Families furnishing a bedroom on an ordinary budget want one wardrobe that holds long clothes, folded clothes and small things, and that has a mirror to dress by. It is free-standing, white and traditional in look, and sold flat-packed. Two adults build it lying down, with a screwdriver, a hammer and a little glue, then stand it up. The drawers must open without a door being opened.

It stands in a heated room, dry in winter and damp in summer, often close to a bed. Children will pull on it, so it must fix to the wall, over a skirting board if there is one. It is a middle-priced product: sound and lasting, but with no money for special tooling.

The maker is a furniture joinery with saws, a lathe and a CNC router. It has no spindle moulder and no tenoning machine.

| Need | Target or limit |
|---|---|
| Yearly volume | 3,000 |
| Width; depth shut, over all fittings | at most 1,700; 650 mm |
| Room height for standing it up | 2,300 mm |
| Reach of an open door in front of the body | at most 550 mm |
| Doors | all open together, at least square |
| Mass | at most 115 kg |
| Visible mirror | at least 300 x 1,200 mm |
| Hanging space | at least 800 wide, 1,100 mm high; hangers up to 450 mm |
| Hanging load; sag | 40 kg per metre; at most 4 mm |
| Ordinary shelf | 15 kg |
| High shelf; lasting sag | 20 kg; at most 1.5 mm |
| Drawer load; opening | 15 kg; at least 250 mm |
| Force to open a door or drawer | at most 25 N |
| Rough use | 300 N down on a door's free side; 100 N sideways on its handle; 200 N pull on a drawer |
| Skirting board | up to 20 mm thick |

## Design

**What the room and the clothes decide**

1. **Three doors, 1,500 mm overall.** At the 1,700 mm limit, two doors would each be about 800 wide and reach far beyond 550 mm. Four would leave about 273 mm of visible mirror inside 65 mm frames. Three doors at 1,700 would still reach about 556 mm. I set the doors 476 apart and make them 472 wide, with 4 mm gaps. The longest reach is then about 489 mm, at the strip on the mirror door's edge.

2. **One single and one double bay.** The left bay is 458 clear and holds three shelves. The other two doors cover one 934 mm hanging bay. A second partition would cut that to 458, below the 800 asked. Three drawers lie below the floor board, so they open independently.

3. **530 mm carcass depth.** The clothes rail lies 275 behind the front edges. A 450 mm hanger then clears the back by 30 mm.

4. **1,980 mm height.** Standing up, the 1,980 x 562 mm body sweeps a diagonal of 2,058 mm. A further 300 mm top cupboard would raise that to about 2,350 and strike the ceiling.

**A carcass that may swell**

5. **Edge-glued pine, 18 mm, and 22 for the high shelf.** Carcass boards and shelves take about 97 litres of wood. At 25 mm they would add about 18 kg to the specified 102.7 kg and pass the 115 kg limit. Particleboard is about a quarter as stiff, so the high shelf would sag about four times as much. This shelf spans two doors. At 18 mm it would sag about 1.8 mm after creep, 0.3 past its limit, so it alone is thicker.

6. **Cams, dowels and a nailed back.** Eight 15 mm cams pull floor and top against the sides; dowels beside them carry shear. The sides rise 36 mm above the top board, which keeps the upper bolts 45 mm from end grain. Three 3 mm plywood sheets keep the carcass square. Two meet on the partition. The other joint has no upright to nail to, so a PVC H strip holds it.

7. **A base that lets the sides move.** Pine moves about 1% across the grain, or 5 mm over this depth. The base is screwed fast to the two drawer dividers and through slots to the sides. Its rails are 100 x 50 mm, on four turned feet.

**Doors around wood and glass**

8. **Frames 65 wide and 16 thick.** The 35 mm hinge cup leaves 3.5 mm to the stile's edge and 8.5 mm to its groove. One groove takes both tenon and panel, so a disc cutter on the router makes the joint without a tenoner. Solid panels have 4 mm of room on each side.

9. **Mirror in the frame.** Glass glued to a pine panel would be strained as the panel moved. Instead, 3 mm safety-backed glass is taped to 3 mm plywood, and both lie in 7.2 mm grooves. Only the plywood is glued to the frame. The price is that a broken mirror means a new door.

10. **Hinges that stop at 95 degrees.** The mirror door hangs on the partition and leans into the left door's swing. At 95 degrees they pass with 1 mm to spare; at 100 they would collide. Three hinges carry each door. With 300 N on its free side, the 7 kg mirror door pulls its top hinge with (300 x 433 + 70 x 230) / 1,240 = 118 N.

11. **A closing strip between mirror and right door.** No upright covers that gap, so a 6 mm strip laps 8 mm behind the right door. The right door must therefore open first and shut last.

**Hanging, lying and sliding loads**

12. **Oval steel tube, 30 x 15 x 1.** It carries 370 N over 928 mm. With I = 7,065 mm⁴, sag is 5 x 370 x 928³ / (384 x 210,000 x 7,065) = 2.6 mm. A 20 x 1 round tube would sag 6.8 mm.

13. **Shelves notched over steel pins.** The notches, 4 mm deep, keep a shelf from sliding out.

14. **Roller runners.** A full drawer weighs about 18 kg. Wood sliding on wood, at a friction of 0.3, would need over 50 N. Runners rated at 25 kg open 300 mm. Left and right runners use different holes, because two 13 mm screws driven in line from both faces would collide in an 18 mm divider.

15. **Wall brackets.** A child's 300 N on the open mirror door, about 0.43 m in front of the feet, turns the wardrobe forwards with about 130 N·m. Open doors and full drawers add to that, and together they can tip it. Two slotted angles therefore fix the top to the wall and slide out 25 mm over a skirting board. Their hold isn't shown yet: on a bare wall the top can slip 25 mm along the slots unless the 4 x 16 screws clamp them. That grip must be worked out and tested before release.

**Making 3,000 a year**

- Carcass boards, shelves, drawer fronts and closing strip: sawn, routed or bored with stock cutters, and lacquered.
- Top rail and cornice: routed to one arch, whose 190 mm radii any cutter can follow.
- Door frames and panels: routed; the raised field needs no moulder.
- Base rails: sawn, with a stepped and rounded edge that stock cutters leave.
- Feet: turned with the grain along the axis.
- Drawer sides and backs: sawn, grooved in one pass, bored and left bare.
- Plywood, plated tube and PVC profile: cut to size.
- Bought: mirror, tape, hinges, runners, cams, pins, rail holders, handles, knobs, brackets, bumpers, strike plates, dowels, cam bolts, screws, washers and nails.

**Order of assembly**

1. The factory glues the base frame and the doors, with panels and mirror inside.
2. Dowel dividers and partition to the floor; screw on the top.
3. Screw the cornice to the top rail and seat it in the partition's notch.
4. Push on the sides and turn the cams. Fit runners, holders and pins.
5. Screw on the base. Join the back sheets, square the carcass and nail them on.
6. Add the brackets, stand the wardrobe up and fix it to the wall at once, before any drawer or door can be pulled. Then lay in the clothes rail and shelves.
7. Build the drawers and lift them in over the front rollers.
8. Fit and hang the doors.

**Check against the brief**

| Target | Verdict |
|---|---|
| 3,000 a year | Met in method: stock cutters and profiles, no moulds. Machine hours and cost per wardrobe aren't shown; both must be worked out |
| Screwdriver, hammer, glue | Met for the wardrobe itself: cross-headed screws and cams, nails, dowels. Wall plugs may need a drill, which the instructions must say |
| Width 1,700, depth 650 | Met: 1,500; 574 mm over knobs and brackets, 599 with the brackets slid right out |
| Standing up in 2,300 | Met: 2,058 mm |
| Door reach, 550 mm | Met: 489 mm |
| Doors open together | Met when square, with 2.8 mm between left and mirror doors. At 95 degrees there is only 1 mm; hinge adjustment matters, and 1% swelling of the left door's two stiles, counted from the hinge cups, can take about 1.1 mm. An earlier hinge stop or a narrower left door is needed |
| Mass, 115 kg | Met at the specified 102.7 kg; to be confirmed by weighing |
| Mirror, 300 x 1,200 mm | Met: 342 x 1,434 mm visible |
| Hanging space, 800 x 1,100 mm | Met: 934 wide, 1,237 under the tube; 450 hangers fit |
| Hanging load; sag, 4 mm | Sag met: 2.6 mm. The holders carry 185 N each on two screws; to be tested |
| Ordinary shelf, 15 kg | Met: four pins, each rated at 15 kg |
| High shelf sag, 1.5 mm | Met: an 18 mm board would sag about 1.2 mm at first with its own weight, about 1.8 after creep. The 22 mm shelf comes to 1.8 x (18/22)³ = 1.0 mm, which leaves room for more creep. It costs about 0.7 kg and a second board thickness |
| Drawers, 15 kg; 250 mm | Opening met: 300 mm. The load is within the runners' 25 kg, but their short screws and the 4 mm drawer bottom are to be tested |
| Opening force | To be tested against 25 N: hinge springs and dampers decide it for the doors, rollers and the dip in the runners for the drawers |
| Rough use | To be tested, above all the glued door corners, the handle and the short threads of cam bolts and runner screws |
| Skirting board, 20 mm | Met: brackets slide 25 mm |

The outer doors carry strike plates, but the carcass has no catches. The hinge springs alone keep the doors shut.

**The hold on the wall**

A child pulling on the doors of a loose wardrobe could bring it down. The model's assembly order holds only the wardrobe's own pieces and passes over the wall. The printed instructions must therefore add the wall as a step of its own, right after the brackets. Until they do, the release waits. No drawer or door goes in until both brackets are screwed to the wall. The buyer picks the screws and plugs that suit it.

design.py (build123d, millimetres) builds the pieces and their assembly, and ends with product, the parts list, where each made piece names the folder of its shop programs. Part 1 of 2:

FILE: design.py
"""Three-door flat-pack wardrobe in white pine, with three drawers."""
from build123d import *


# Carcass. Heights count from the ground, depths from the front edges.
WIDTH, HEIGHT, DEPTH = 1500, 1980, 530
T, BREAK = 18, 1  # edge-glued boards, and the chamfer on their front edges
PITCH = 476  # from upright to upright
BAY, INNER, SIDE_X, DIVIDER_X = PITCH - T, 3 * PITCH - T, 1.5 * PITCH, PITCH / 2
WIDE_BAY = BAY + PITCH
FLOOR_Z, LINTEL_Z = 310, 1810  # the opening
TOP_Z, SIDE_Z = 1884, 1920  # the sides rise past the top, so that its bolts keep off their end grain
CROWN_X, SHOULDER_X, RISE, ARCH_R = 475, 565, 45, 190  # one arch for cornice, top rail and doors
CORNICE_H, QUIRK_H, QUIRK_DEEP, CORNICE_R = 75, 9, 6, 2
EDGE_R = 4  # rounding of doors and top rail
SHELF_TOPS, SHELF_DEPTH, SHELF_Y, SHELF_PLAY = (744, 1128, 1512), 400, 128, 4  # the play takes the pins' collars
HAT_TOP, HAT_T = 1671, 22  # thicker than the other boards, as it spans two doors
PIN_IN, NOTCH_W, NOTCH_L, NOTCH_DEEP = 37, 6, 8, 4  # notches over the pins keep a shelf from sliding out
PIN_Y = (SHELF_Y + PIN_IN, SHELF_Y + SHELF_DEPTH - PIN_IN)
TUBE_H, TUBE_W, TUBE_WALL, TUBE_Y, TUBE_Z = 30, 15, 1, 275, 1562  # stock oval wardrobe tube 30 x 15
BACK_T, BACK_GAP = 3, 1.2
STRIP_W, STRIP_WALL, STRIP_SLOT, STRIP_PLAY = 16, 1, BACK_T + 0.5, 0.5  # an H profile
OUTER_BACK_W, MIDDLE_BACK_W = PITCH + T / 2 - BACK_GAP, PITCH - BACK_GAP

# Base and feet
FOOT_H, FOOT_D, SOLE_D, SOLE_H, NECK_D, BELLY_Z, NECK_Z, FOOT_X = 75, 95, 78, 7, 70, 32, 62, 680
COLLAR_Z, NECK_R, SPIGOT_D, SPIGOT_L = 67, 3, 25, 25
BASE_H, BASE_W, STEP_W, STEP_H, STEP_R = 50, 100, 5, 18, 6
BASE_Z, LEDGE = FOOT_H + BASE_H, (WIDTH - INNER) / 2 - T
BASE_Y = (BASE_W / 2 - LEDGE, DEPTH + BACK_T - BASE_W / 2)  # middles of front and back rail
BASE_SIDE_X, BASE_SIDE_L = (WIDTH - BASE_W) / 2, BASE_Y[1] - BASE_Y[0] - BASE_W
SLOT_X, SLOT_Y = (-80, 80), BASE_SIDE_X - SIDE_X  # in a side rail: under the carcass's side, and clear of the feet
SIDE_SCREW_Y = [sum(BASE_Y) / 2 + x for x in SLOT_X]
WELL_D, WELL_DEEP, SLOT_W, SLOT_PLAY = 12, 32, 5, 8  # sunk screws; the carcass swells in depth over slots

# Fastenings
CAM_D, CAM_IN, CAM_TURN, BOLT_HOLE, BOLT_PILOT = 15, 34, 103, 8, 5  # standard 15 mm cam and 34 mm bolt
DOWEL_D, FACE_HOLE, EDGE_HOLE, BASE_HOLE = 8, 12, 20, 26
CAM_Y, DOWEL_Y, SCREW_Y = (60, 470), (92, 438), (124, 406)
DIVIDER_DEPTH, DIVIDER_DOWEL_Y = DEPTH - 5, (92, 252)  # dowels close together, as the floor's grain crosses the divider's
DECK_Z = (FLOOR_Z - T / 2, TOP_Z - T / 2)  # middles of floor and top
LINTEL_DOWEL_Z = (LINTEL_Z + 20, LINTEL_Z + 84)
BASE_DOWELS = (-25, 25)
CORNICE_SCREWS = [(x, SIDE_Z - 18 + RISE * (abs(x) < CROWN_X)) for x in (-660, -380, -125, 125, 380, 660)]
NAIL_Z, NAIL_X = range(360, 1850, 245), (-120, 120)
PILOT = {3: 2, 3.5: 2.3, 4: 2.6}  # by screw size
FITTING_PILOT, CARCASS_PILOT = 15, 33  # depths
PIN_D, PIN_HOLE_DEEP = 5, 9.5  # standard 5 mm shelf pin; the shelf's end keeps its collar in
PIN_UP = NOTCH_DEEP - PIN_D / 2  # from a shelf's underside
BRACKET_L, BRACKET_H, BRACKET_W, BRACKET_T, BRACKET_X = 85, 70, 25, 3, (-600, 600)  # for the wall, as open doors and full drawers could tip it
BRACKET_Y, BRACKET_REACH, BRACKET_HOLES, WALL_HOLE_Z = DEPTH + 5, 25, (30, 50), 60  # set for a bare wall; its slot lets it reach over a skirting board
BRACKET_SCREWS = [(x, BRACKET_Y - hole) for x in BRACKET_X for hole in BRACKET_HOLES]

# Doors. A door's origin is the middle of its back; hand is 1 if it is hinged on the left.
GAP, DOOR_H, DOOR_T, DOOR_Z, FRAME_W = 4, 1564, 16, 1085, 65
DOOR_W = PITCH - GAP
STILE_X, RAIL_Z = (DOOR_W - FRAME_W) / 2, (DOOR_H - FRAME_W) / 2
LIGHT_W, LIGHT_H, PANEL_H = DOOR_W - 2 * FRAME_W, DOOR_H - 2 * FRAME_W, RAIL_Z - FRAME_W  # inside the frames
GROOVE_W, GROOVE_DEEP, GLUE_LINE, TENON_L = 6.2, 18, 0.1, 17.5
TONGUE_T, PANEL_T = GROOVE_W - 0.5, 10  # tenons are glued, tongues slide
TONGUE_SIDE, TONGUE_END = GROOVE_DEEP - 4, GROOVE_DEEP - 1  # panels have room to swell
FIELD_IN, FIELD_H, FIELD_R = 20, PANEL_T - TONGUE_T, 3
MIRROR_W, MIRROR_H, MIRROR_T = LIGHT_W + 2 * TONGUE_END, LIGHT_H + 2 * TONGUE_END, 3  # glass and backing lie together in the frame's grooves
TAPE_W, TAPE_T, TAPE_L, TAPE_X = 19, 0.5, 1450, (-170, 0, 170)  # foam tape bonds them, and gives as the wood moves
MIRROR_GROOVE_W = 7.2  # takes the tape and both sheets at their thickest
OUTER_HINGES, MIRROR_HINGES = (-680, 0, 680), (-620, 0, 620)
DOORS = ((-PITCH, 1, OUTER_HINGES), (0, 1, MIRROR_HINGES), (PITCH, -1, OUTER_HINGES))
DOOR_OPEN, DOOR_OFF, DROP_MOST = 95, 2.5, 187  # the hinges' stop, where the mirror door still clears the left one; off the carcass when shut; the handle's swing
CLOSER_W, CLOSER_T, CLOSER_L, CLOSER_LAP, CLOSER_SCREW_IN = 36, 6, 1494, 12, 12  # closing strip: the right door opens before the mirror door, and shuts after it
CLOSER_Z = (FLOOR_Z + LINTEL_Z) / 2 - DOOR_Z
CLOSER_SCREWS = [225 * k for k in range(-3, 4)]
STRIKE_X, STRIKE_Z, STRIKE_HOLES = 6, (-770, 712), (-11.5, 11.5)  # standard 30 x 12 strike plates; the carcass has no catches, as the hinges' springs keep the doors shut
BUMPER_X, BUMPER_Z = 160, (-778.5, 745)

# Standard 35 mm cup hinge, half overlay, measured from the upright's face and the shut door's back
CUP_D, CUP_DEEP, CUP_OUT, CUP_SCREW_OUT, CUP_SCREWS = 35, 11.5, 14, 20, (-24, 24)
PLATE_Y, PLATE_SCREWS, PIVOT_DEEP, PIVOT_OUT = 37, (-16, 16), 8.6, -0.7
CUP_PLAY, CUP_EAR_T = 0.2, 2.2  # the cup is a push fit in its bore, and its screws lie in pressed seats
HINGE_NECK = 3  # the cup's rim meets it when the door is fully open
OVERLAY = (T - GAP) / 2

# Drawers. A drawer's origin lies on its front's back, level with the box's underside.
DRAWER_X, DRAWER_Z, DRAWER_OUT = (-PITCH, 0, PITCH), 140, 215
FRONT_H, FRONT_DROP, BOX_L, BOX_H, BOX_T = 170, 11, 400, 120, 16
FRONT_R, FRONT_STEP = 6, 1.5  # a stepped quarter round frames the front
KNOB_Z = FRONT_H / 2 - FRONT_DROP
BOTTOM_T, BOTTOM_Z, DADO_W, DADO_DEEP = 4, 12, 4.5, 6
BOX_DOWEL_Z, BOX_CAM_Z, BOX_SCREW_Z = 40, 88, (35, 95)

# Standard roller runner 400, of the kind with six holes on the 32 mm pitch
RUNNER_L, RUNNER_H, RUNNER_T, RUNNER_GAP, RUNNER_UNDER, TRAVEL, ROLLER_D, ROLLER_IN = 400, 24, 1.2, 12.5, 3, 300, 20, 14
TRACK_HOLES = {1: (37, 165, 357), -1: (69, 197, 325)}  # left and right take other holes, so that screws miss each other in a divider
SLIDE_HOLES, SLIDE_HOLE_IN = (40, 200, 350), 6
EURO_D, EURO_L, EURO_HEAD, EURO_PILOT, EURO_DEEP = 6.3, 13, 8, 5, 13  # standard Euro screws fill the runner's holes and lie flush
TRACK_SCREW_Z = DRAWER_Z - RUNNER_UNDER + RUNNER_H / 2
BOX_PLAY = 0.5  # the runners ask for 0 to 1 under
BOX_W = BAY - 2 * RUNNER_GAP - BOX_PLAY
BOX_SIDE_X, BOX_INNER = (BOX_W - BOX_T) / 2, BOX_W - 2 * BOX_T

# Stock zinc fittings: knob, drop handle and holder for the oval tube
CAST_T, DRAFT = 2.5, 2
KNOB_D, KNOB_L, KNOB_HEAD = 30, 21, 4
STEM_D, FLARE_D, FLARE_L = 9, 18, 5  # the flared foot keeps it from rocking into the pine
KNOB_THREAD, KNOB_TAP, KNOB_BORE = 4, 14, 17  # M4
WASHER_T, LOCK_T = 1, 0.9
HANDLE_L, HANDLE_W, HANDLE_T, HANDLE_SCREWS = 90, 26, 3, (-32, 32)
LOBE_R, END_LOBE_R, TIP_W, TIP_L = 11.5, 8, 6, 14  # the plate's scallops
EAR_T, EAR_W, EAR_GAP, DROP_Y, DROP_Z, DROP_PIN = 4, 8, 9, 18, 8, 3
EYE_D, EYE_L, EYE_HOLE, SHANK_W = 7.5, EAR_GAP - 0.5, DROP_PIN + 0.3, 7.5  # for 100 N sideways on the ring
RING_R, RING_DOWN, WIRE_D, BEAD_D = 11, 24, 5, 7
HOLDER_L, HOLDER_W, HOLDER_DEEP, HOLDER_WALL, HOLDER_SCREWS = 58, 22, 10, 2.2, (-23, 23)
TUBE_L = WIDE_BAY - 2 * CAST_T - 1

X, Y, Z = Vector(1, 0, 0), Vector(0, 1, 0), Vector(0, 0, 1)
HANDS = (1, -1)
UP = (Align.CENTER, Align.CENTER, Align.MIN)
DOWN = (Align.CENTER, Align.CENTER, Align.MAX)


def seat(point, out, along=None):
    """A place on a face, with z pointing out of it."""
    return Location(Plane(point, x_dir=along, z_dir=out))


def block(xs, ys, zs, mode=Mode.ADD):
    with Locations(tuple(sum(span) / 2 for span in (xs, ys, zs))):
        Box(*(abs(b - a) for a, b in (xs, ys, zs)), mode=mode)


def drill(points, out, d, depth):
    with Locations(*[seat(point, out) for point in points]):
        Hole(d / 2, depth)


def countersink(points, out, screw, depth):
    with Locations(*[seat(point, out) for point in points]):
        CounterSinkHole((screw + 0.5) / 2, screw, depth, 90)


def arch(half, crown, centre=0):
    """The arch line from -half to half, as corners (x, z) and rounded corners (x, z, radius)."""
    corners = [(centre + x, crown - drop, ARCH_R) for x, drop in ((-SHOULDER_X, RISE), (-CROWN_X, 0), (CROWN_X, 0), (SHOULDER_X, RISE))]
    left, right = [(x, crown - RISE * (abs(x - centre) > SHOULDER_X)) for x in (-half, half)]
    return [left, *[c for c in corners if abs(c[0]) < half], right]


def band(half, low, high, centre=0):
    return arch(half, low, centre) + arch(half, high, centre)[::-1]


def arched(half, low, crown, centre=0):
    return [(-half, low), (half, low), *arch(half, crown, centre)[::-1]]


def outline(corners):
    with BuildSketch() as sketch:
        Polygon(*[c[:2] for c in corners], align=None)
        for x, z, radius in (c for c in corners if len(c) == 3):
            fillet(sketch.vertices().sort_by_distance((x, z, 0))[0], radius)
    return sketch.sketch


def slab(corners, back, thickness, mode=Mode.ADD):
    """An upright outline, extruded from y = -back toward the front."""
    return add(extrude(Plane.XZ.offset(back) * outline(corners), thickness, dir=-Y, mode=Mode.PRIVATE), mode=mode)


# ---- Carcass. Uprights have their origin on the ground, under the middle of the front edge.

def upright(low, high):
    block((-T / 2, T / 2), (0, DEPTH), (low, high))
    chamfer(edges().filter_by(Axis.Z).group_by(Axis.Y)[0], BREAK)


def lying_board(length, depth, thickness=T):
    block((-length / 2, length / 2), (0, depth), (-thickness / 2, thickness / 2))
    chamfer(edges().filter_by(Axis.X).group_by(Axis.Y)[0], BREAK)


def drill_for_shelves(hand, tops, thickness=T):
    drill([(hand * T / 2, y, z - thickness + PIN_UP) for z in tops for y in PIN_Y], hand * X, PIN_D, PIN_HOLE_DEEP)


def drill_for_hanging_bay(hand):
    drill_for_shelves(hand, [HAT_TOP], HAT_T)
    drill([(hand * T / 2, TUBE_Y, TUBE_Z + z) for z in HOLDER_SCREWS], hand * X, PILOT[3.5], FITTING_PILOT)


def drill_for_hinges(hand, hinges):
    drill([(hand * T / 2, PLATE_Y, DOOR_Z + z + s) for z in hinges for s in PLATE_SCREWS], hand * X, PILOT[3.5], FITTING_PILOT)


def drill_for_runner(hand):
    drill([(hand * T / 2, y, TRACK_SCREW_Z) for y in TRACK_HOLES[hand]], hand * X, EURO_PILOT, EURO_DEEP)


SIDE_DOWELS = [(y, z) for z in DECK_Z for y in DOWEL_Y] + [(T / 2, z) for z in LINTEL_DOWEL_Z]


def make_side(hand):
    with BuildPart() as side:
        upright(BASE_Z, SIDE_Z)
        drill([(hand * T / 2, y, z) for z in DECK_Z for y in CAM_Y], hand * X, BOLT_PILOT, FACE_HOLE)
        drill([(hand * T / 2, y, z) for y, z in SIDE_DOWELS], hand * X, DOWEL_D, FACE_HOLE)
        drill([(0, y, BASE_Z) for y in SIDE_SCREW_Y], -Z, PILOT[4], CARCASS_PILOT)
        drill_for_hinges(hand, OUTER_HINGES)
        drill_for_runner(hand)
        if hand == 1:
            drill_for_shelves(hand, SHELF_TOPS)
        else:
            drill_for_hanging_bay(hand)
    return side.part


def make_left_side():
    return make_side(1)


def make_right_side():
    return make_side(-1)


def make_partition():
    with BuildPart() as partition:
        upright(FLOOR_Z, TOP_Z - T)
        block((-T, T), (0, T), (LINTEL_Z, TOP_Z), Mode.SUBTRACT)  # notch for the top rail
        fillet(partition.edges().filter_by(Axis.X).sort_by_distance((0, T, LINTEL_Z))[0], EDGE_R)
        drill([(0, y, FLOOR_Z) for y in DIVIDER_DOWEL_Y], -Z, DOWEL_D, EDGE_HOLE)
        drill([(0, y, TOP_Z - T) for y in SCREW_Y], Z, PILOT[4], CARCASS_PILOT)
        drill_for_shelves(-1, SHELF_TOPS)
        drill_for_hanging_bay(1)
        drill_for_hinges(1, MIRROR_HINGES)
    return partition.part


def make_divider():
    with BuildPart() as divider:
        block((-T / 2, T / 2), (0, DIVIDER_DEPTH), (BASE_Z, FLOOR_Z - T))
        drill([(0, y, FLOOR_Z - T) for y in DIVIDER_DOWEL_Y], Z, DOWEL_D, EDGE_HOLE)
        drill([(0, y, BASE_Z) for y in BASE_Y], -Z, PILOT[4], CARCASS_PILOT)
        for hand in HANDS:
            drill_for_runner(hand)
    return divider.part


def drill_for_cams(face):
    """Both ends of floor or top; the cams lie in the hidden face, 1 the upper and -1 the lower."""
    for end in HANDS:
        drill([(end * (INNER / 2 - CAM_IN), y, face * T / 2) for y in CAM_Y], face * Z, CAM_D, T / 2 + 4.5)
        drill([(end * INNER / 2, y, 0) for y in CAM_Y], end * X, BOLT_HOLE, CAM_IN - 4)
        drill([(end * INNER / 2, y, 0) for y in DOWEL_Y], end * X, DOWEL_D, EDGE_HOLE)


def make_floor():
    with BuildPart() as floor:
        lying_board(INNER, DEPTH)
        drill_for_cams(-1)
        drill([(-DIVIDER_X, y, -T / 2) for y in DIVIDER_DOWEL_Y], -Z, DOWEL_D, T)
        drill([(DIVIDER_X, y, -T / 2) for y in DIVIDER_DOWEL_Y], -Z, DOWEL_D, FACE_HOLE)
    return floor.part


def make_top():
    with BuildPart() as top:
        block((-INNER / 2, INNER / 2), (T, DEPTH), (-T / 2, T / 2))
        drill_for_cams(1)
        countersink([(-DIVIDER_X, y, T / 2) for y in SCREW_Y], Z, 4, T)
        drill([(x, y, T / 2) for x, y in BRACKET_SCREWS], Z, PILOT[4], FITTING_PILOT)
    return top.part


TOP_RAIL = arched(INNER / 2, 0, SIDE_Z + RISE - LINTEL_Z)


def make_top_rail():
    with BuildPart() as rail:
        slab(TOP_RAIL, -T, T)
        fillet(rail.edges().group_by(Axis.Z)[0].sort_by(Axis.Y)[-1], EDGE_R)
        countersink([(x, T, z - LINTEL_Z) for x, z in CORNICE_SCREWS], Y, 4, T)
        for end in HANDS:
            drill([(end * INNER / 2, T / 2, z - LINTEL_Z) for z in LINTEL_DOWEL_Z], end * X, DOWEL_D, EDGE_HOLE)
    return rail.part


CORNICE, CORNICE_FACE = band(WIDTH / 2, -CORNICE_H, 0), band(WIDTH / 2, QUIRK_H - CORNICE_H, 0)


def make_cornice():
    with BuildPart() as cornice:
        slab(CORNICE, 0, T - QUIRK_DEEP)
        slab(CORNICE_FACE, T - QUIRK_DEEP, QUIRK_DEEP)
        fillet(cornice.faces().sort_by(Axis.Y)[0].edges(), CORNICE_R)
        drill([(x, 0, z - HEIGHT) for x, z in CORNICE_SCREWS], Y, PILOT[4], 13)
    return cornice.part


def shelf_notches(bay):
    return [(end * (bay - SHELF_PLAY) / 2, y - SHELF_Y) for end in HANDS for y in PIN_Y]


def make_shelf(bay=BAY, thickness=T):
    with BuildPart() as shelf:
        lying_board(bay - SHELF_PLAY, SHELF_DEPTH, thickness)
        with BuildSketch(Plane.XY.offset(-thickness / 2)):
            with Locations(*shelf_notches(bay)):
                SlotCenterToCenter(2 * NOTCH_L, NOTCH_W)
        extrude(amount=NOTCH_DEEP, mode=Mode.SUBTRACT)
    return shelf.part


def make_hat_shelf():
    return make_shelf(WIDE_BAY, HAT_T)


def make_outer_back(width=OUTER_BACK_W):
    with BuildPart() as back:
        Box(width, BACK_T, TOP_Z - BASE_Z, align=(Align.CENTER, Align.MIN, Align.MIN))
    return back.part


def make_middle_back():
    return make_outer_back(MIDDLE_BACK_W)


def make_joining_strip():
    with BuildPart() as strip:
        with BuildSketch():
            Rectangle(STRIP_W, STRIP_SLOT + 2 * STRIP_WALL)
            with GridLocations(STRIP_W + BACK_GAP, 0, 2, 1):
                Rectangle(STRIP_W, STRIP_SLOT, mode=Mode.SUBTRACT)
        extrude(amount=TOP_Z - T - FLOOR_Z - STRIP_PLAY)
    return strip.part


def make_clothes_rail():
    with BuildPart() as tube:
        with BuildSketch(Plane.YZ):
            SlotOverall(TUBE_H, TUBE_W, rotation=90)
            SlotOverall(TUBE_H - 2 * TUBE_WALL, TUBE_W - 2 * TUBE_WALL, rotation=90, mode=Mode.SUBTRACT)
        extrude(amount=TUBE_L / 2, both=True)
    return tube.part


# ---- Base

def base_rail(length, front, ends):
    """A rail along x, stepped and rounded along its front edge, its ends, or both."""
    Box(length, BASE_W, BASE_H - STEP_H, align=UP)
    with Locations((0, front * STEP_W / 2, 0)):
        Box(length - 2 * ends * STEP_W, BASE_W - front * STEP_W, BASE_H, align=UP)
    top = edges().group_by(Axis.Z)[-1]
    fillet([*top.sort_by(Axis.Y)[:front], *top.filter_by(Axis.Y)[:2 * ends]], STEP_R)


def drill_long_base_rail(inward):
    drill([(end * FOOT_X, 0, 0) for end in HANDS], -Z, SPIGOT_D, SPIGOT_L + 1)
    drill([(end * BASE_SIDE_X + x, inward * BASE_W / 2, BASE_H / 2) for end in HANDS for x in BASE_DOWELS], inward * Y, DOWEL_D, BASE_HOLE)
    for d, depth in ((WELL_D, WELL_DEEP), (4.5, BASE_H)):
        drill([(end * DIVIDER_X, 0, 0) for end in HANDS], -Z, d, depth)


def make_base_front():
    with BuildPart() as rail:
        base_rail(WIDTH, front=True, ends=True)
        drill_long_base_rail(1)
    return rail.part


def make_base_back():
    with BuildPart() as rail:
        base_rail(WIDTH, front=False, ends=True)
        drill_long_base_rail(-1)
    return rail.part


def make_base_side():
    with BuildPart() as rail:
        base_rail(BASE_SIDE_L, front=True, ends=False)
        for end in HANDS:
            drill([(end * BASE_SIDE_L / 2, y, BASE_H / 2) for y in BASE_DOWELS], end * X, DOWEL_D, BASE_HOLE)
        for width, depth in ((WELL_D, WELL_DEEP), (SLOT_W, BASE_H)):
            with BuildSketch():
                with Locations(*[(x, SLOT_Y) for x in SLOT_X]):
                    SlotCenterToCenter(SLOT_PLAY, width)
            extrude(amount=depth, mode=Mode.SUBTRACT)
    return rail.part


def foot_section():
    spigot, tip = (SPIGOT_D - 0.1) / 2, FOOT_H + SPIGOT_L
    with BuildSketch() as section:
        with BuildLine():
            Polyline((SOLE_D / 2, SOLE_H), (SOLE_D / 2, 0), (0, 0), (0, tip), (spigot - 1, tip), (spigot, tip - 1), (spigot, FOOT_H), (SOLE_D / 2, FOOT_H), (SOLE_D / 2, COLLAR_Z), (NECK_D / 2, NECK_Z))
            ThreePointArc((NECK_D / 2, NECK_Z), (FOOT_D / 2, BELLY_Z), (SOLE_D / 2, SOLE_H))
        make_face()
        fillet(section.vertices().sort_by_distance((NECK_D / 2, NECK_Z, 0))[0], NECK_R)
    return section.sketch


def make_foot():
    with BuildPart() as foot:
        with BuildSketch(Plane.XZ):
            add(foot_section())
        revolve(axis=Axis.Z)
    return foot.part


# ---- Doors

def cheek(groove):
    """From the door's back to a tenon or backing that is glued in this groove."""
    return (DOOR_T - groove) / 2 + GLUE_LINE

def stile(inward, groove, drop=0):
    """Grooved toward the door's middle and rounded on its three outer front edges."""
    block((-FRAME_W / 2, FRAME_W / 2), (-DOOR_T, 0), (-DOOR_H / 2, DOOR_H / 2 - drop))
    fillet([e for e in faces().sort_by(Axis.Y)[0].edges() if inward * e.center().X < 1], EDGE_R)
    with Locations((inward * FRAME_W / 2, -DOOR_T / 2, 0)):
        Box(2 * GROOVE_DEEP, groove, DOOR_H, mode=Mode.SUBTRACT)


def hinge_stile(hand, hinges, drop, groove=GROOVE_W):
    face = hand * (OVERLAY - FRAME_W / 2)
    with BuildPart() as part:
        stile(hand, groove, drop)
        drill([(face + hand * CUP_OUT, 0, z) for z in hinges], Y, CUP_D, CUP_DEEP + 1)
        drill([(face + hand * CUP_SCREW_OUT, 0, z + s) for z in hinges for s in CUP_SCREWS], Y, PILOT[3.5], 13.5)
    return part.part

def handle_stile(hand, back_screws, groove=GROOVE_W):
    with BuildPart() as part:
        stile(-hand, groove)
        drill([(0, -DOOR_T, z) for z in HANDLE_SCREWS], -Y, PILOT[3], 13.5)
        drill([(x, 0, z) for x, z in back_screws], Y, PILOT[3], 11)
    return part.part


def strike_screws(hand):
    return [(hand * STRIKE_X + x, z) for z in STRIKE_Z for x in STRIKE_HOLES]


def make_left_hinge_stile():
    return hinge_stile(1, OUTER_HINGES, RISE)


def make_right_hinge_stile():
    return hinge_stile(-1, OUTER_HINGES, RISE)


def make_mirror_hinge_stile():
    return hinge_stile(1, MIRROR_HINGES, 0, MIRROR_GROOVE_W)


def make_left_handle_stile():
    return handle_stile(1, strike_screws(1))


def make_right_handle_stile():
    return handle_stile(-1, strike_screws(-1))


def make_mirror_handle_stile():
    return handle_stile(1, [(FRAME_W / 2 - CLOSER_SCREW_IN, CLOSER_Z + z) for z in CLOSER_SCREWS], MIRROR_GROOVE_W)


def door_rail(hand=0, middle=False, groove=GROOVE_W):
    """Tenoned at both ends and grooved below; hand 0 is straight. Above, it is rounded, or grooved if it is a middle rail."""
    centre, half, edge = hand * PITCH, LIGHT_W / 2 + TENON_L, FRAME_W / 2
    with BuildPart() as rail:
        slab(band(LIGHT_W / 2, -edge, edge, centre), 0, DOOR_T)
        if not middle:
            above = rail.faces().filter_by(lambda face: face.normal_at().Z > 0.5)
            fillet(above.edges().group_by(Axis.Y)[0], EDGE_R)
        slab(band(half, -edge, edge, centre), cheek(groove), DOOR_T - 2 * cheek(groove))
        for side in (-1, 1)[:1 + middle]:
            slab(band(half, side * edge - GROOVE_DEEP, side * edge + GROOVE_DEEP, centre), (DOOR_T - groove) / 2, groove, Mode.SUBTRACT)
    return rail.part


def make_door_rail():
    return door_rail()


def make_mirror_rail():
    return door_rail(groove=MIRROR_GROOVE_W)


def make_middle_rail():
    return door_rail(middle=True)


def make_left_arched_rail():
    return door_rail(1)


def make_right_arched_rail():
    return door_rail(-1)


def panel_outlines(hand):
    """The tongue's and the raised field's."""
    return arched(LIGHT_W / 2 + TONGUE_SIDE, -GROOVE_DEEP, PANEL_H + TONGUE_END, hand * PITCH), arched(LIGHT_W / 2 - FIELD_IN, FIELD_IN, PANEL_H - FIELD_IN, hand * PITCH)


def make_lower_panel(hand=0):
    tongue, field = panel_outlines(hand)
    with BuildPart() as panel:
        slab(tongue, (DOOR_T - TONGUE_T) / 2, TONGUE_T)
        slab(field, (DOOR_T + TONGUE_T) / 2, FIELD_H)
        fillet(panel.faces().sort_by(Axis.Y)[0].edges(), FIELD_R)
    return panel.part


def make_left_arched_panel():
    return make_lower_panel(1)


def make_right_arched_panel():
    return make_lower_panel(-1)


def make_mirror_back():  # glued in the grooves, as plywood doesn't swell
    with BuildPart() as back:
        Box(MIRROR_W, BACK_T, MIRROR_H, align=(Align.CENTER, Align.MAX, Align.CENTER))
    return back.part


def make_mirror():
    with BuildPart() as mirror:
        Box(MIRROR_W, MIRROR_T, MIRROR_H, align=(Align.CENTER, Align.MIN, Align.CENTER))
    return mirror.part


def make_mirror_tape():
    with BuildPart() as tape:
        Box(TAPE_W, TAPE_T, TAPE_L, align=(Align.CENTER, Align.MAX, Align.CENTER))
    return tape.part


def make_closing_strip():
    """Its origin lies on the door's free edge."""
    with BuildPart() as strip:
        block((CLOSER_LAP - CLOSER_W, CLOSER_LAP), (0, CLOSER_T), (-CLOSER_L / 2, CLOSER_L / 2))
        chamfer(strip.edges().filter_by(Axis.Z).group_by(Axis.Y)[-1], BREAK)
        countersink([(-CLOSER_SCREW_IN, CLOSER_T, z) for z in CLOSER_SCREWS], Y, 3, CLOSER_T)
    return strip.part


# ---- Drawers

def make_drawer_front():
    with BuildPart() as front:
        block((-DOOR_W / 2, DOOR_W / 2), (FRONT_STEP - T, 0), (-FRONT_DROP, FRONT_H - FRONT_DROP))
        fillet(front.faces().sort_by(Axis.Y)[0].edges(), FRONT_R)
        extrude(front.faces().sort_by(Axis.Y)[0], FRONT_STEP)
        with BuildSketch(Plane.XZ):  # stopped groove for the bottom
            with Locations((0, BOTTOM_Z)):
                SlotCenterToCenter(BOX_INNER + 2 * DADO_DEEP, DADO_W)
        extrude(amount=DADO_DEEP, mode=Mode.SUBTRACT)
        drill([(end * BOX_SIDE_X, 0, BOX_CAM_Z) for end in HANDS], Y, BOLT_PILOT, FACE_HOLE)
        drill([(end * BOX_SIDE_X, 0, BOX_DOWEL_Z) for end in HANDS], Y, DOWEL_D, FACE_HOLE)
        drill([(0, 0, KNOB_Z)], Y, KNOB_THREAD + 0.5, T)
    return front.part


def drawer_side(hand):
    with BuildPart() as side:
        block((-BOX_T / 2, BOX_T / 2), (0, BOX_L), (0, BOX_H))
        chamfer(side.edges().filter_by(Axis.Y).group_by(Axis.Z)[-1], BREAK)
        with Locations((hand * BOX_T / 2, BOX_L / 2, BOTTOM_Z)):
            Box(2 * DADO_DEEP, BOX_L, DADO_W, mode=Mode.SUBTRACT)
        drill([(-hand * BOX_T / 2, CAM_IN, BOX_CAM_Z)], -hand * X, CAM_D, BOX_T / 2 + 4.5)
        drill([(0, 0, BOX_CAM_Z)], -Y, BOLT_HOLE, CAM_IN - 4)
        drill([(0, 0, BOX_DOWEL_Z)], -Y, DOWEL_D, EDGE_HOLE)
        drill([(hand * (SLIDE_HOLE_IN - (BOX_PLAY + BOX_T) / 2), y, 0) for y in SLIDE_HOLES], -Z, PILOT[3], FITTING_PILOT)
        countersink([(-hand * BOX_T / 2, BOX_L - BOX_T / 2, z) for z in BOX_SCREW_Z], -hand * X, 3.5, BOX_T)
    return side.part


def make_left_drawer_side():
    return drawer_side(1)


def make_right_drawer_side():
    return drawer_side(-1)


def make_drawer_back():
    with BuildPart() as back:
        block((-BOX_INNER / 2, BOX_INNER / 2), (-BOX_T / 2, BOX_T / 2), (0, BOX_H))
        chamfer(back.edges().filter_by(Axis.X).group_by(Axis.Z)[-1], BREAK)
        with Locations((0, -BOX_T / 2, BOTTOM_Z)):
            Box(BOX_INNER, 2 * DADO_DEEP, DADO_W, mode=Mode.SUBTRACT)
        for end in HANDS:
            drill([(end * BOX_INNER / 2, 0, z) for z in BOX_SCREW_Z], end * X, PILOT[3.5], 25)
    return back.part


def make_drawer_bottom():
    tongue = DADO_DEEP - 0.5
    with BuildPart() as bottom:
        block((-BOX_INNER / 2 - tongue, BOX_INNER / 2 + tongue), (-tongue, BOX_L - BOX_T + tongue), (0, BOTTOM_T))
    return bottom.part


# ---- Bought zinc fittings. z points away from the wood, and y up.

def make_knob():
    under, rim, stem, flare = KNOB_L - KNOB_HEAD, KNOB_D / 2, STEM_D / 2, FLARE_D / 2
    with BuildPart() as knob:
        with BuildSketch(Plane.XZ):
            add(outline([(0, 0), (flare, 0), (flare, 1.5, 1), (stem, FLARE_L, 3), (stem, under - 1, 2), (rim, under, 0.5), (rim, KNOB_L, 2), (0, KNOB_L)]))
        revolve(axis=Axis.Z)
        drill([(0, 0, 0)], -Z, KNOB_THREAD, KNOB_TAP)
        drill([(0, 0, 0)], -Z, 3.3, KNOB_BORE)
    return knob.part


def make_handle_plate():
    with BuildPart() as plate:
        with BuildSketch() as leaf:  # scalloped, with pointed ends
            Circle(HANDLE_W / 2)
            for end in HANDS:
                with Locations((0, end * DROP_Y)):
                    Circle(LOBE_R)
                with Locations((0, end * HANDLE_SCREWS[1])):
                    Circle(END_LOBE_R)
                with Locations((0, end * (HANDLE_L - TIP_L) / 2)):
                    Ellipse(TIP_W / 2, TIP_L / 2)
            fillet([v for v in leaf.vertices() if abs(v.X) > 2 and round(abs(v.Y)) not in (0, DROP_Y, HANDLE_SCREWS[1])], 1)  # between the lobes
        extrude(amount=HANDLE_T)
        with BuildSketch(Plane.XY.offset(HANDLE_T)):  # ears for the drop
            with Locations(*[(end * (EAR_GAP + EAR_T) / 2, DROP_Y) for end in HANDS]):
                RectangleRounded(EAR_T, EAR_W, 1)
        extrude(amount=DROP_Z + EAR_W / 2 - HANDLE_T, taper=DRAFT)
        fillet(plate.faces().group_by(Axis.Z)[-1].edges(), 0.5)
        countersink([(0, y, HANDLE_T) for y in HANDLE_SCREWS], Z, 3, HANDLE_T)
        with Locations(seat((0, DROP_Y, DROP_Z), X)):  # the drop's pin
            Cylinder(DROP_PIN / 2, EAR_GAP + 2 * EAR_T)
    return plate.part


def make_handle_drop():
    """Its origin is the pin. A bead under the ring lies on the plate."""
    end = EYE_L / 2
    with BuildPart() as drop:
        with BuildSketch():  # the eye, with draft on its ends
            add(outline([(-end, 0), (end, 0), (end - 0.2, EYE_D / 2, 0.5), (0.2 - end, EYE_D / 2, 0.5)]))
        revolve(axis=Axis.X)
        with BuildSketch(Plane.XZ):
            Ellipse(SHANK_W / 2, WIRE_D / 2 - 0.1)
        extrude(amount=RING_DOWN - RING_R)
        with Locations((0, -RING_DOWN, 0)):
            Torus(RING_R, WIRE_D / 2)
        with Locations((0, -RING_DOWN - RING_R, 0)):
            Sphere(BEAD_D / 2)
            Cone(1.2, 2, DROP_Z - HANDLE_T, align=DOWN)
        drill([(end, 0, 0)], X, EYE_HOLE, EYE_L + 1)
    return drop.part


def make_rail_holder():
    with BuildPart() as holder:
        with BuildSketch():
            SlotOverall(HOLDER_L, HOLDER_W, rotation=90)
        extrude(amount=CAST_T)
        with BuildSketch(Plane.XY.offset(CAST_T)):  # a U for the 30 x 15 oval tube
            with Locations((0, TUBE_H / 2)):
                SlotOverall(2 * (TUBE_H + HOLDER_WALL), TUBE_W + 0.4 + 2 * HOLDER_WALL, rotation=90)
                SlotOverall(2 * TUBE_H, TUBE_W + 0.4, rotation=90, mode=Mode.SUBTRACT)
            split(bisect_by=Plane.XZ.offset(-TUBE_H / 3))
        extrude(amount=HOLDER_DEEP, taper=DRAFT)
        fillet(holder.faces().filter_by(Plane.XY).sort_by(Axis.Z)[1].inner_wires()[0].edges(), 0.4)
        countersink([(0, y, CAST_T) for y in HOLDER_SCREWS], Z, 3.5, CAST_T)
    return holder.part


# ---- Other bought parts

def turned(*profile):
    with BuildSketch(Plane.XZ) as section:
        Polygon(*profile, align=None)
    revolve(section.sketch.faces(), Axis.Z)


def cross_recess(z, size):
    with Locations((0, 0, z)):
        Box(size, size / 5, size * 0.6, mode=Mode.SUBTRACT)
        Box(size / 5, size, size * 0.6, mode=Mode.SUBTRACT)


def make_screw(d, length):
    with BuildPart() as screw:
        turned((0, 0), (d, 0), (d / 2, -d / 2), (d / 2, 1.2 * d - length), (0.04 * d, -length), (0, -length))
        cross_recess(0, d)
    return screw.part


def make_flange_screw(length):
    with BuildPart() as screw:
        turned((0, 3), (2.5, 3), (3.5, 1), (5, 1), (5, 0), (2, 0), (2, 4.8 - length), (0.15, -length), (0, -length))
        cross_recess(3, 4)
    return screw.part


def make_euro_screw():
    with BuildPart() as screw:
        turned((0, 0), (EURO_HEAD / 2, 0), (EURO_D / 2, (EURO_D - EURO_HEAD) / 2), (EURO_D / 2, 1 - EURO_L), (2.2, -EURO_L), (0, -EURO_L))
        cross_recess(0, 4)
    return screw.part


def make_knob_screw():
    with BuildPart() as screw:
        turned((0, 3.1), (2.4, 3.1), (4, 1.4), (4, 0), (2, 0), (2, -29.5), (1.55, -30), (0, -30))
        cross_recess(3.1, 4)
    return screw.part


def make_nail():
    with BuildPart() as nail:
        turned((0, 0.6), (1.6, 0.6), (1.6, 0.2), (0.7, 0), (0.7, -22.2), (0.07, -24.4), (0, -24.4))
    return nail.part


def make_dowel(length, sunk):
    with BuildPart() as dowel:
        with Locations((0, 0, -sunk)):
            Cylinder((DOWEL_D - 0.1) / 2, length, align=UP)
        chamfer(dowel.edges().filter_by(GeomType.CIRCLE), 1)
    return dowel.part


def make_shelf_pin():
    with BuildPart() as pin:
        with Locations((0, 0, -7.5)):
            Cylinder(PIN_D / 2, 16, align=UP)
        chamfer(pin.edges().filter_by(GeomType.CIRCLE), 0.5)
        Cylinder(3.5, 1.5, align=UP)
    return pin.part


def make_washer(d, hole, thickness, split=False):
    with BuildPart() as washer:
        Cylinder(d / 2, thickness, align=UP)
        Hole(hole / 2)
        if split:
            with Locations(Location((d / 2, 0, thickness / 2), (30, 0, 0))):
                Box(d / 2, 0.3, 4 * thickness, mode=Mode.SUBTRACT)
    return washer.part


def make_wall_bracket():
    with BuildPart() as bracket:
        for length, height in ((BRACKET_L, BRACKET_T), (BRACKET_T, BRACKET_H)):
            block((-BRACKET_W / 2, BRACKET_W / 2), (-length, 0), (0, height))
        for corner, radius in ((BRACKET_T, 1), (0, BRACKET_T + 1)):
            fillet(bracket.edges().sort_by_distance((0, -corner, corner))[0], radius)
        with BuildSketch():  # both screws stay in the slot over the whole reach
            with Locations((0, -(sum(BRACKET_HOLES) + BRACKET_REACH) / 2)):
                SlotCenterToCenter(BRACKET_HOLES[1] - BRACKET_HOLES[0] + BRACKET_REACH, 4.5, rotation=90)
        extrude(amount=BRACKET_T, mode=Mode.SUBTRACT)
        drill([(0, -BRACKET_T, WALL_HOLE_Z)], -Y, 5.5, BRACKET_T)  # a driver reaches it over the cornice
    return bracket.part


def make_bumper():
    with BuildPart() as bumper:
        Cone(3, 2.5, DOOR_OFF, align=UP)
    return bumper.part


def make_strike():
    with BuildPart() as strike:
        with BuildSketch():
            RectangleRounded(30, 12, 2)
        extrude(amount=1.2)
        with Locations(*[(x, 0, 1.2) for x in STRIKE_HOLES]):
            CounterSinkHole(1.7, 2.7, 1.2, 90)
    return strike.part


def make_cam(board):
    """Its mouth faces +x. It stands where its track meets the bolt's head; the rest of a half turn clockwise draws the joint tight."""
    axis, height = board / 2, board / 2 + 4
    with BuildPart() as cam:
        Cylinder(CAM_D / 2, height, align=DOWN)
        with Locations((1.1, 0, -height)):  # off-centre track
            Cylinder(5, height - 3, align=UP, mode=Mode.SUBTRACT)
        with BuildSketch(Plane.XZ):  # slot for the bolt's neck
            with Locations((CAM_D * 0.45, -axis)):
                Rectangle(CAM_D / 2, 4.6)
        revolve(axis=Axis.Z, revolution_arc=200, mode=Mode.SUBTRACT)
        drill([(CAM_D / 2, 0, -axis)], X, 7.4, CAM_D / 2)  # mouth, open below
        block((0, CAM_D), (-3.7, 3.7), (-height, -axis), Mode.SUBTRACT)
        cross_recess(0, 7)
    return cam.part


def make_cam_bolt():
    with BuildPart() as bolt:
        turned((0, -11), (2.15, -11), (3.1, -10), (3.1, 0), (3.75, 0), (3.75, 1.5), (3, 1.5), (3, 24.9), (2, 25.9), (2, 29.9), (3.4, 30.4), (3.4, 31.6), (2.6, 32.4), (0, 32.4))
        cross_recess(32.4, 4)
    return bolt.part


def make_hinge_arm():
    """The upright's face is z = 0, the shut door's back x = 0."""
    plate, neck = PLATE_Y + DOOR_OFF, PIVOT_OUT + 11
    with BuildPart() as arm:
        with BuildSketch():
            with Locations((plate, 0)):
                SlotOverall(46, 14, rotation=90)
                Rectangle(38, 16)
        extrude(amount=2)
        with Locations(*[(plate, y, 2) for y in PLATE_SCREWS]):
            CounterSinkHole(2.1, 3.6, counter_sink_angle=90)
        block((plate - 26, plate + 20), (-6.5, 6.5), (2, 12))
        fillet(arm.edges().filter_by(Axis.X).group_by(Axis.Z)[-1], 1.5)
        with Locations((plate - 17, 0, 12), (plate + 8, 0, 12)):  # screws for side and depth
            Cylinder(3.2, 1.6)
            Box(5, 1, 1.6, mode=Mode.SUBTRACT)
        with BuildSketch(Plane.XZ):
            Polygon((-PIVOT_DEEP - 2.1, neck), (3, neck), (plate - 25, 5), (plate - 25, 12), (5, neck + 5), (-PIVOT_DEEP - 2.1, neck + 5), align=None)
            with Locations((-PIVOT_DEEP - 2.1, PIVOT_OUT)):
                Rectangle(HINGE_NECK, 12, align=Align.MIN)
            with Locations((-PIVOT_DEEP, PIVOT_OUT)):
                Circle(1.5)
                Circle(1.03, mode=Mode.SUBTRACT)
        extrude(amount=3.8, both=True)
    return arm.part


def make_hinge_cup():
    with BuildPart() as cup:
        with BuildSketch(Plane.YZ):
            with Locations((0, CUP_OUT)):
                Circle(CUP_D / 2 + 1.2)
        extrude(amount=1.2)
        with BuildSketch(Plane.YZ):
            with Locations((0, CUP_SCREW_OUT)):
                SlotOverall(62, 13)
        extrude(amount=CUP_EAR_T)
        countersink([(CUP_EAR_T, y, CUP_SCREW_OUT) for y in CUP_SCREWS], X, 3.5, CUP_EAR_T)
        with Locations(seat((0, 0, CUP_OUT), X)):
            Cylinder((CUP_D - CUP_PLAY) / 2, CUP_DEEP, align=DOWN)
            Hole(CUP_D / 2 - 0.6, CUP_DEEP - 0.5)
        with Locations(seat((-PIVOT_DEEP, 0, PIVOT_OUT), Y)):
            Cylinder(1, 14.8)
    return cup.part


def make_track(hand):
    """A runner's cabinet profile. The upright's face is z = 0, y is up, and it goes back along hand x."""
    deep, length = RUNNER_GAP - RUNNER_T - 0.5, (0, hand * RUNNER_L)
    stop = hand * (RUNNER_L - ROLLER_D - TRAVEL)
    with BuildPart() as track:
        block(length, (0, RUNNER_H), (0, deep))
        block(length, (RUNNER_T, RUNNER_H - RUNNER_T), (RUNNER_T, deep - RUNNER_T), Mode.SUBTRACT)
        block(length, (5, RUNNER_H - 5), (RUNNER_T, deep), Mode.SUBTRACT)
        block((0, hand * 48), (6, RUNNER_H), (RUNNER_T, deep), Mode.SUBTRACT)  # the rear roller is lifted in here
        block((stop - 1.5, stop + 1.5), (RUNNER_H - 2 * RUNNER_T, RUNNER_H), (RUNNER_T, deep))
        with Locations(*[(hand * x, RUNNER_H / 2, RUNNER_T) for row in TRACK_HOLES.values() for x in row]):
            CounterSinkHole((EURO_D + 0.2) / 2, EURO_HEAD / 2, RUNNER_T, 90)
        with Locations((hand * ROLLER_IN, RUNNER_H + 1 - ROLLER_D / 2, 0)):  # rivet
            Cylinder(2.5, deep - 0.6, align=UP)
            with Locations((0, 0, deep - 1.4)):
                Cylinder(4.5, 1, align=UP)
    return track.part


def make_slide(hand):
    """A runner's drawer profile."""
    top, low, length = RUNNER_H + 1, RUNNER_UNDER - RUNNER_T, (0, hand * RUNNER_L)
    with BuildPart() as slide:
        block(length, (low, top + RUNNER_T), (RUNNER_GAP - RUNNER_T, RUNNER_GAP))
        block(length, (top, top + RUNNER_T), (1.6, RUNNER_GAP))
        block(length, (low, RUNNER_UNDER), (RUNNER_GAP, RUNNER_GAP + 12))
        drill([(hand * x, low, RUNNER_GAP + SLIDE_HOLE_IN) for x in SLIDE_HOLES], -Y, 4, 2 * RUNNER_T)
        with Locations((hand * (RUNNER_L - ROLLER_IN), RUNNER_T + ROLLER_D / 2, 1.6)):  # rivet
            Cylinder(2.5, RUNNER_GAP - 1.6, align=UP)
            Cylinder(4.5, 0.8, align=UP)
    return slide.part


def make_roller(x, y, z, width):
    with BuildPart() as roller:
        with Locations((x, y, z)):
            Cylinder(ROLLER_D / 2 - 0.02, width, align=UP)
            Hole(2.6, width + 1)
    return roller.part


def make_front_roller(hand):
    return make_roller(hand * ROLLER_IN, RUNNER_H + 1 - ROLLER_D / 2, RUNNER_T + 0.2, 7.7)


def make_rear_roller(hand):
    return make_roller(hand * (RUNNER_L - ROLLER_IN), RUNNER_T + ROLLER_D / 2, 2.6, 6.7)


if __name__ == "__main__":
    def swung(x, hand):
        """Turns what belongs to a shut door about its hinges."""
        pin = Pos(x + hand * (PIVOT_OUT - BAY / 2), -DOOR_OFF - PIVOT_DEEP, 0)
        return pin * Rot(Z=-hand * DOOR_OPEN) * pin.inverse()

    def on_upright(point, hand):
        """On the face that looks toward hand x, with y up."""
        return seat(point, hand * X, hand * Y)

    doors = left, mirror, right = [swung(x, hand) * Pos(x, -DOOR_OFF, DOOR_Z) for x, hand, _ in DOORS]
    outer = ((left, 1), (right, -1))
    backing = mirror * Pos(Y=-cheek(MIRROR_GROOVE_W))
    hinges = [(swung(x, hand), seat((x - hand * BAY / 2, -DOOR_OFF, DOOR_Z + z), hand * X, Y)) for x, hand, heights in DOORS for z in heights]
    handles = [door * seat((hand * STILE_X, -DOOR_T, 0), -Y, X) for door, (_, hand, _) in zip(doors, DOORS)]

    drops = [handle * Pos(0, DROP_Y, DROP_Z) for handle in handles]
    drawers = [Pos(x, -DRAWER_OUT, DRAWER_Z) for x in DRAWER_X]
    tracks = {hand: [on_upright((x - hand * BAY / 2, 0, DRAWER_Z - RUNNER_UNDER), hand) for x in DRAWER_X] for hand in HANDS}
    slides = {hand: [Pos(Y=-DRAWER_OUT) * track for track in tracks[hand]] for hand in HANDS}
    holders = [on_upright((DIVIDER_X - hand * WIDE_BAY / 2, TUBE_Y, TUBE_Z), hand) for hand in HANDS]
    shelves = [(-PITCH, BAY, z - T) for z in SHELF_TOPS] + [(DIVIDER_X, WIDE_BAY, HAT_TOP - HAT_T)]  # undersides
    cams = [seat((hand * (CAM_IN - INNER / 2), y, z + face * T / 2), face * Z, -hand * X) for hand in HANDS for z, face in zip(DECK_Z, (-1, 1)) for y in CAM_Y]
    box_cams = [drawer * seat((-hand * BOX_W / 2, CAM_IN, BOX_CAM_Z), -hand * X, -Y) for drawer in drawers for hand in HANDS]
    nails = [(x, z) for x in (-SIDE_X, -DIVIDER_X - T / 4, -DIVIDER_X + T / 4, SIDE_X) for z in NAIL_Z]
    nails += [(x + dx, z) for x in DRAWER_X for dx in NAIL_X for z in DECK_Z] + [(hand * SIDE_X, BASE_Z + 50) for hand in HANDS]
    base_screws = [(hand * x, y) for hand in HANDS for x, ys in ((DIVIDER_X, BASE_Y), (SIDE_X, SIDE_SCREW_Y)) for y in ys]
    outer_back_x = DIVIDER_X + (BACK_GAP + OUTER_BACK_W) / 2

    divider, base_side, foot, outer_back, shelf = make_divider(), make_base_side(), make_foot(), make_outer_back(), make_shelf()
    rail, mirror_rail, middle_rail, lower_panel, tape = make_door_rail(), make_mirror_rail(), make_middle_rail(), make_lower_panel(), make_mirror_tape()
    front, left_box, right_box, box_back, bottom = make_drawer_front(), make_left_drawer_side(), make_right_drawer_side(), make_drawer_back(), make_drawer_bottom()
    knob, plate, drop, holder = make_knob(), make_handle_plate(), make_handle_drop(), make_rail_holder()
    arm, cup, cam, box_cam, bolt = make_hinge_arm(), make_hinge_cup(), make_cam(T), make_cam(BOX_T), make_cam_bolt()
    dowel, long_dowel, nail, pin = make_dowel(30, FACE_HOLE - 1), make_dowel(50, 25), make_nail(), make_shelf_pin()
    base_screw, bracket_screw, euro_screw = make_flange_screw(50), make_flange_screw(16), make_euro_screw()
    knob_screw, bumper, strike = make_knob_screw(), make_bumper(), make_strike()
    washer, lock_washer, bracket = make_washer(12, 4.3, WASHER_T), make_washer(7.6, 4.6, LOCK_T, split=True), make_wall_bracket()
    track, slide, front_roller, rear_roller = [{hand: make(hand) for hand in HANDS} for make in (make_track, make_slide, make_front_roller, make_rear_roller)]
    screws = {"Top": (4, 50), "Cornice": (4, 30), "Holder": (3.5, 16), "Plate": (3.5, 16), "Cup": (3.5, 15), "Strip": (3, 16),
              "Strike": (3, 12), "Handle": (3, 16), "Box": (3.5, 40), "Slide": (3, 16)}
    screw = {use: make_screw(*size) for use, size in screws.items()}

    assembly = Compound(children=[
        Pos(X=-SIDE_X) * make_left_side(),  # Left side-1
        Pos(X=SIDE_X) * make_right_side(),  # Right side-1
        Pos(X=-DIVIDER_X) * make_partition(),  # Partition-1
        *[Pos(X=x) * divider for x in (-DIVIDER_X, DIVIDER_X)],  # Divider
        Pos(Z=DECK_Z[0]) * make_floor(),  # Floor-1
        Pos(Z=DECK_Z[1]) * make_top(),  # Top-1
        Pos(Z=LINTEL_Z) * make_top_rail(),  # Top rail-1
        Pos(Z=HEIGHT) * make_cornice(),  # Cornice-1
        Pos(0, BASE_Y[0], FOOT_H) * make_base_front(),  # Base front-1
        Pos(0, BASE_Y[1], FOOT_H) * make_base_back(),  # Base back-1
        *[Pos(-hand * BASE_SIDE_X, sum(BASE_Y) / 2, FOOT_H) * Rot(Z=-hand * 90) * base_side for hand in HANDS],  # Base side
        *[Pos(-hand * FOOT_X, y) * foot for y in BASE_Y for hand in HANDS],  # Foot
        *[Pos(-hand * outer_back_x, DEPTH, BASE_Z) * outer_back for hand in HANDS],  # Outer back
        Pos(0, DEPTH, BASE_Z) * make_middle_back(),  # Middle back-1
        Pos(DIVIDER_X, DEPTH + BACK_T / 2, FLOOR_Z) * make_joining_strip(),  # Joining strip-1
        *[Pos(-PITCH, SHELF_Y, z - T / 2) * shelf for z in SHELF_TOPS],  # Shelf
        Pos(DIVIDER_X, SHELF_Y, HAT_TOP - HAT_T / 2) * make_hat_shelf(),  # Hat shelf-1
        *[on_upright((x - hand * bay / 2, y, z + PIN_UP), hand) * pin for x, bay, z in shelves for hand in HANDS for y in PIN_Y],  # Shelf pin
        Pos(DIVIDER_X, TUBE_Y, TUBE_Z) * make_clothes_rail(),  # Clothes rail-1
        *[place * holder for place in holders],  # Rail holder
        *[place * Pos(0, y, CAST_T) * screw["Holder"] for place in holders for y in HOLDER_SCREWS],  # Holder screw
        *[place * Rot(Z=-CAM_TURN) * cam for place in cams],  # Cam
        *[place * seat((CAM_IN, 0, -T / 2), -X) * bolt for place in cams],  # Cam bolt
        *[seat((-hand * INNER / 2, y, z), hand * X) * dowel for hand in HANDS for y, z in SIDE_DOWELS],  # Side dowel
        *[seat((DIVIDER_X, y, FLOOR_Z - T), -Z) * dowel for y in DIVIDER_DOWEL_Y],  # Divider dowel
        *[Pos(-DIVIDER_X, y, DECK_Z[0]) * long_dowel for y in DIVIDER_DOWEL_Y],  # Partition dowel
        *[seat((-hand * BASE_SIDE_X + x, (sum(BASE_Y) - end * BASE_SIDE_L) / 2, FOOT_H + BASE_H / 2), Y) * long_dowel for end in HANDS for hand in HANDS for x in BASE_DOWELS],  # Base dowel
        *[Pos(-DIVIDER_X, y, TOP_Z) * screw["Top"] for y in SCREW_Y],  # Top screw
        *[seat((x, y, FOOT_H + WELL_DEEP), -Z) * base_screw for x, y in base_screws],  # Base screw
        *[seat((x, T, z), Y) * screw["Cornice"] for x, z in CORNICE_SCREWS],  # Cornice screw
        *[seat((x, DEPTH + BACK_T, z), Y) * nail for x, z in nails],  # Nail
        *[Pos(x, BRACKET_Y, TOP_Z) * bracket for x in BRACKET_X],  # Wall bracket
        *[Pos(x, y, TOP_Z + BRACKET_T) * bracket_screw for x, y in BRACKET_SCREWS],  # Bracket screw
        left * Pos(X=-STILE_X) * make_left_hinge_stile(),  # Left hinge stile-1
        mirror * Pos(X=-STILE_X) * make_mirror_hinge_stile(),  # Mirror hinge stile-1
        right * Pos(X=STILE_X) * make_right_hinge_stile(),  # Right hinge stile-1
        left * Pos(X=STILE_X) * make_left_handle_stile(),  # Left handle stile-1
        mirror * Pos(X=STILE_X) * make_mirror_handle_stile(),  # Mirror handle stile-1
        right * Pos(X=-STILE_X) * make_right_handle_stile(),  # Right handle stile-1
        *[door * Pos(Z=-RAIL_Z) * Rot(Y=180) * rail for door, _ in outer],  # Door rail
        *[mirror * Rot(Y=turn) * Pos(Z=RAIL_Z) * mirror_rail for turn in (180, 0)],  # Mirror rail
        *[door * middle_rail for door, _ in outer],  # Middle rail
        left * Pos(Z=RAIL_Z) * make_left_arched_rail(),  # Left arched rail-1
        right * Pos(Z=RAIL_Z) * make_right_arched_rail(),  # Right arched rail-1
        *[door * Pos(Z=-LIGHT_H / 2) * lower_panel for door, _ in outer],  # Lower panel
        left * Pos(Z=FRAME_W / 2) * make_left_arched_panel(),  # Left arched panel-1
        right * Pos(Z=FRAME_W / 2) * make_right_arched_panel(),  # Right arched panel-1
        backing * make_mirror_back(),  # Mirror back-1
        *[backing * Pos(x, -BACK_T) * tape for x in TAPE_X],  # Mirror tape
        backing * Pos(Y=-BACK_T - TAPE_T - MIRROR_T) * make_mirror(),  # Mirror-1
        mirror * Pos(DOOR_W / 2, 0, CLOSER_Z) * make_closing_strip(),  # Closing strip-1
        *[mirror * seat((DOOR_W / 2 - CLOSER_SCREW_IN, CLOSER_T, CLOSER_Z + z), Y) * screw["Strip"] for z in CLOSER_SCREWS],  # Strip screw
        *[door * seat((hand * (STILE_X + STRIKE_X), 0, z), Y, X) * strike for door, hand in outer for z in STRIKE_Z],  # Strike plate
        *[door * seat((hand * STILE_X + x, 1.5, z), Y) * screw["Strike"] for door, hand in outer for x, z in strike_screws(hand)],  # Strike screw
        *[door * seat((hand * BUMPER_X, 0, z), Y) * bumper for door, (_, hand, _) in zip(doors, DOORS) for z in BUMPER_Z],  # Bumper
        *[place * arm for _, place in hinges],  # Hinge arm
        *[swing * place * cup for swing, place in hinges],  # Hinge cup
        *[place * Pos(PLATE_Y + DOOR_OFF, y, 1.9) * screw["Plate"] for _, place in hinges for y in PLATE_SCREWS],  # Plate screw
        *[swing * place * seat((CUP_EAR_T, y, CUP_SCREW_OUT), X) * screw["Cup"] for swing, place in hinges for y in CUP_SCREWS],  # Cup screw
        *[place * plate for place in handles],  # Handle plate
        *[place * Pos(0, y, HANDLE_T) * screw["Handle"] for place in handles for y in HANDLE_SCREWS],  # Handle screw
        *[place * drop for place in drops],  # Handle drop
        *[drawer * front for drawer in drawers],  # Drawer front
        *[drawer * Pos(X=-BOX_SIDE_X) * left_box for drawer in drawers],  # Left drawer side
        *[drawer * Pos(X=BOX_SIDE_X) * right_box for drawer in drawers],  # Right drawer side
        *[drawer * Pos(Y=BOX_L - BOX_T / 2) * box_back for drawer in drawers],  # Drawer back
        *[drawer * Pos(Z=BOTTOM_Z - DADO_W / 2) * bottom for drawer in drawers],  # Drawer bottom
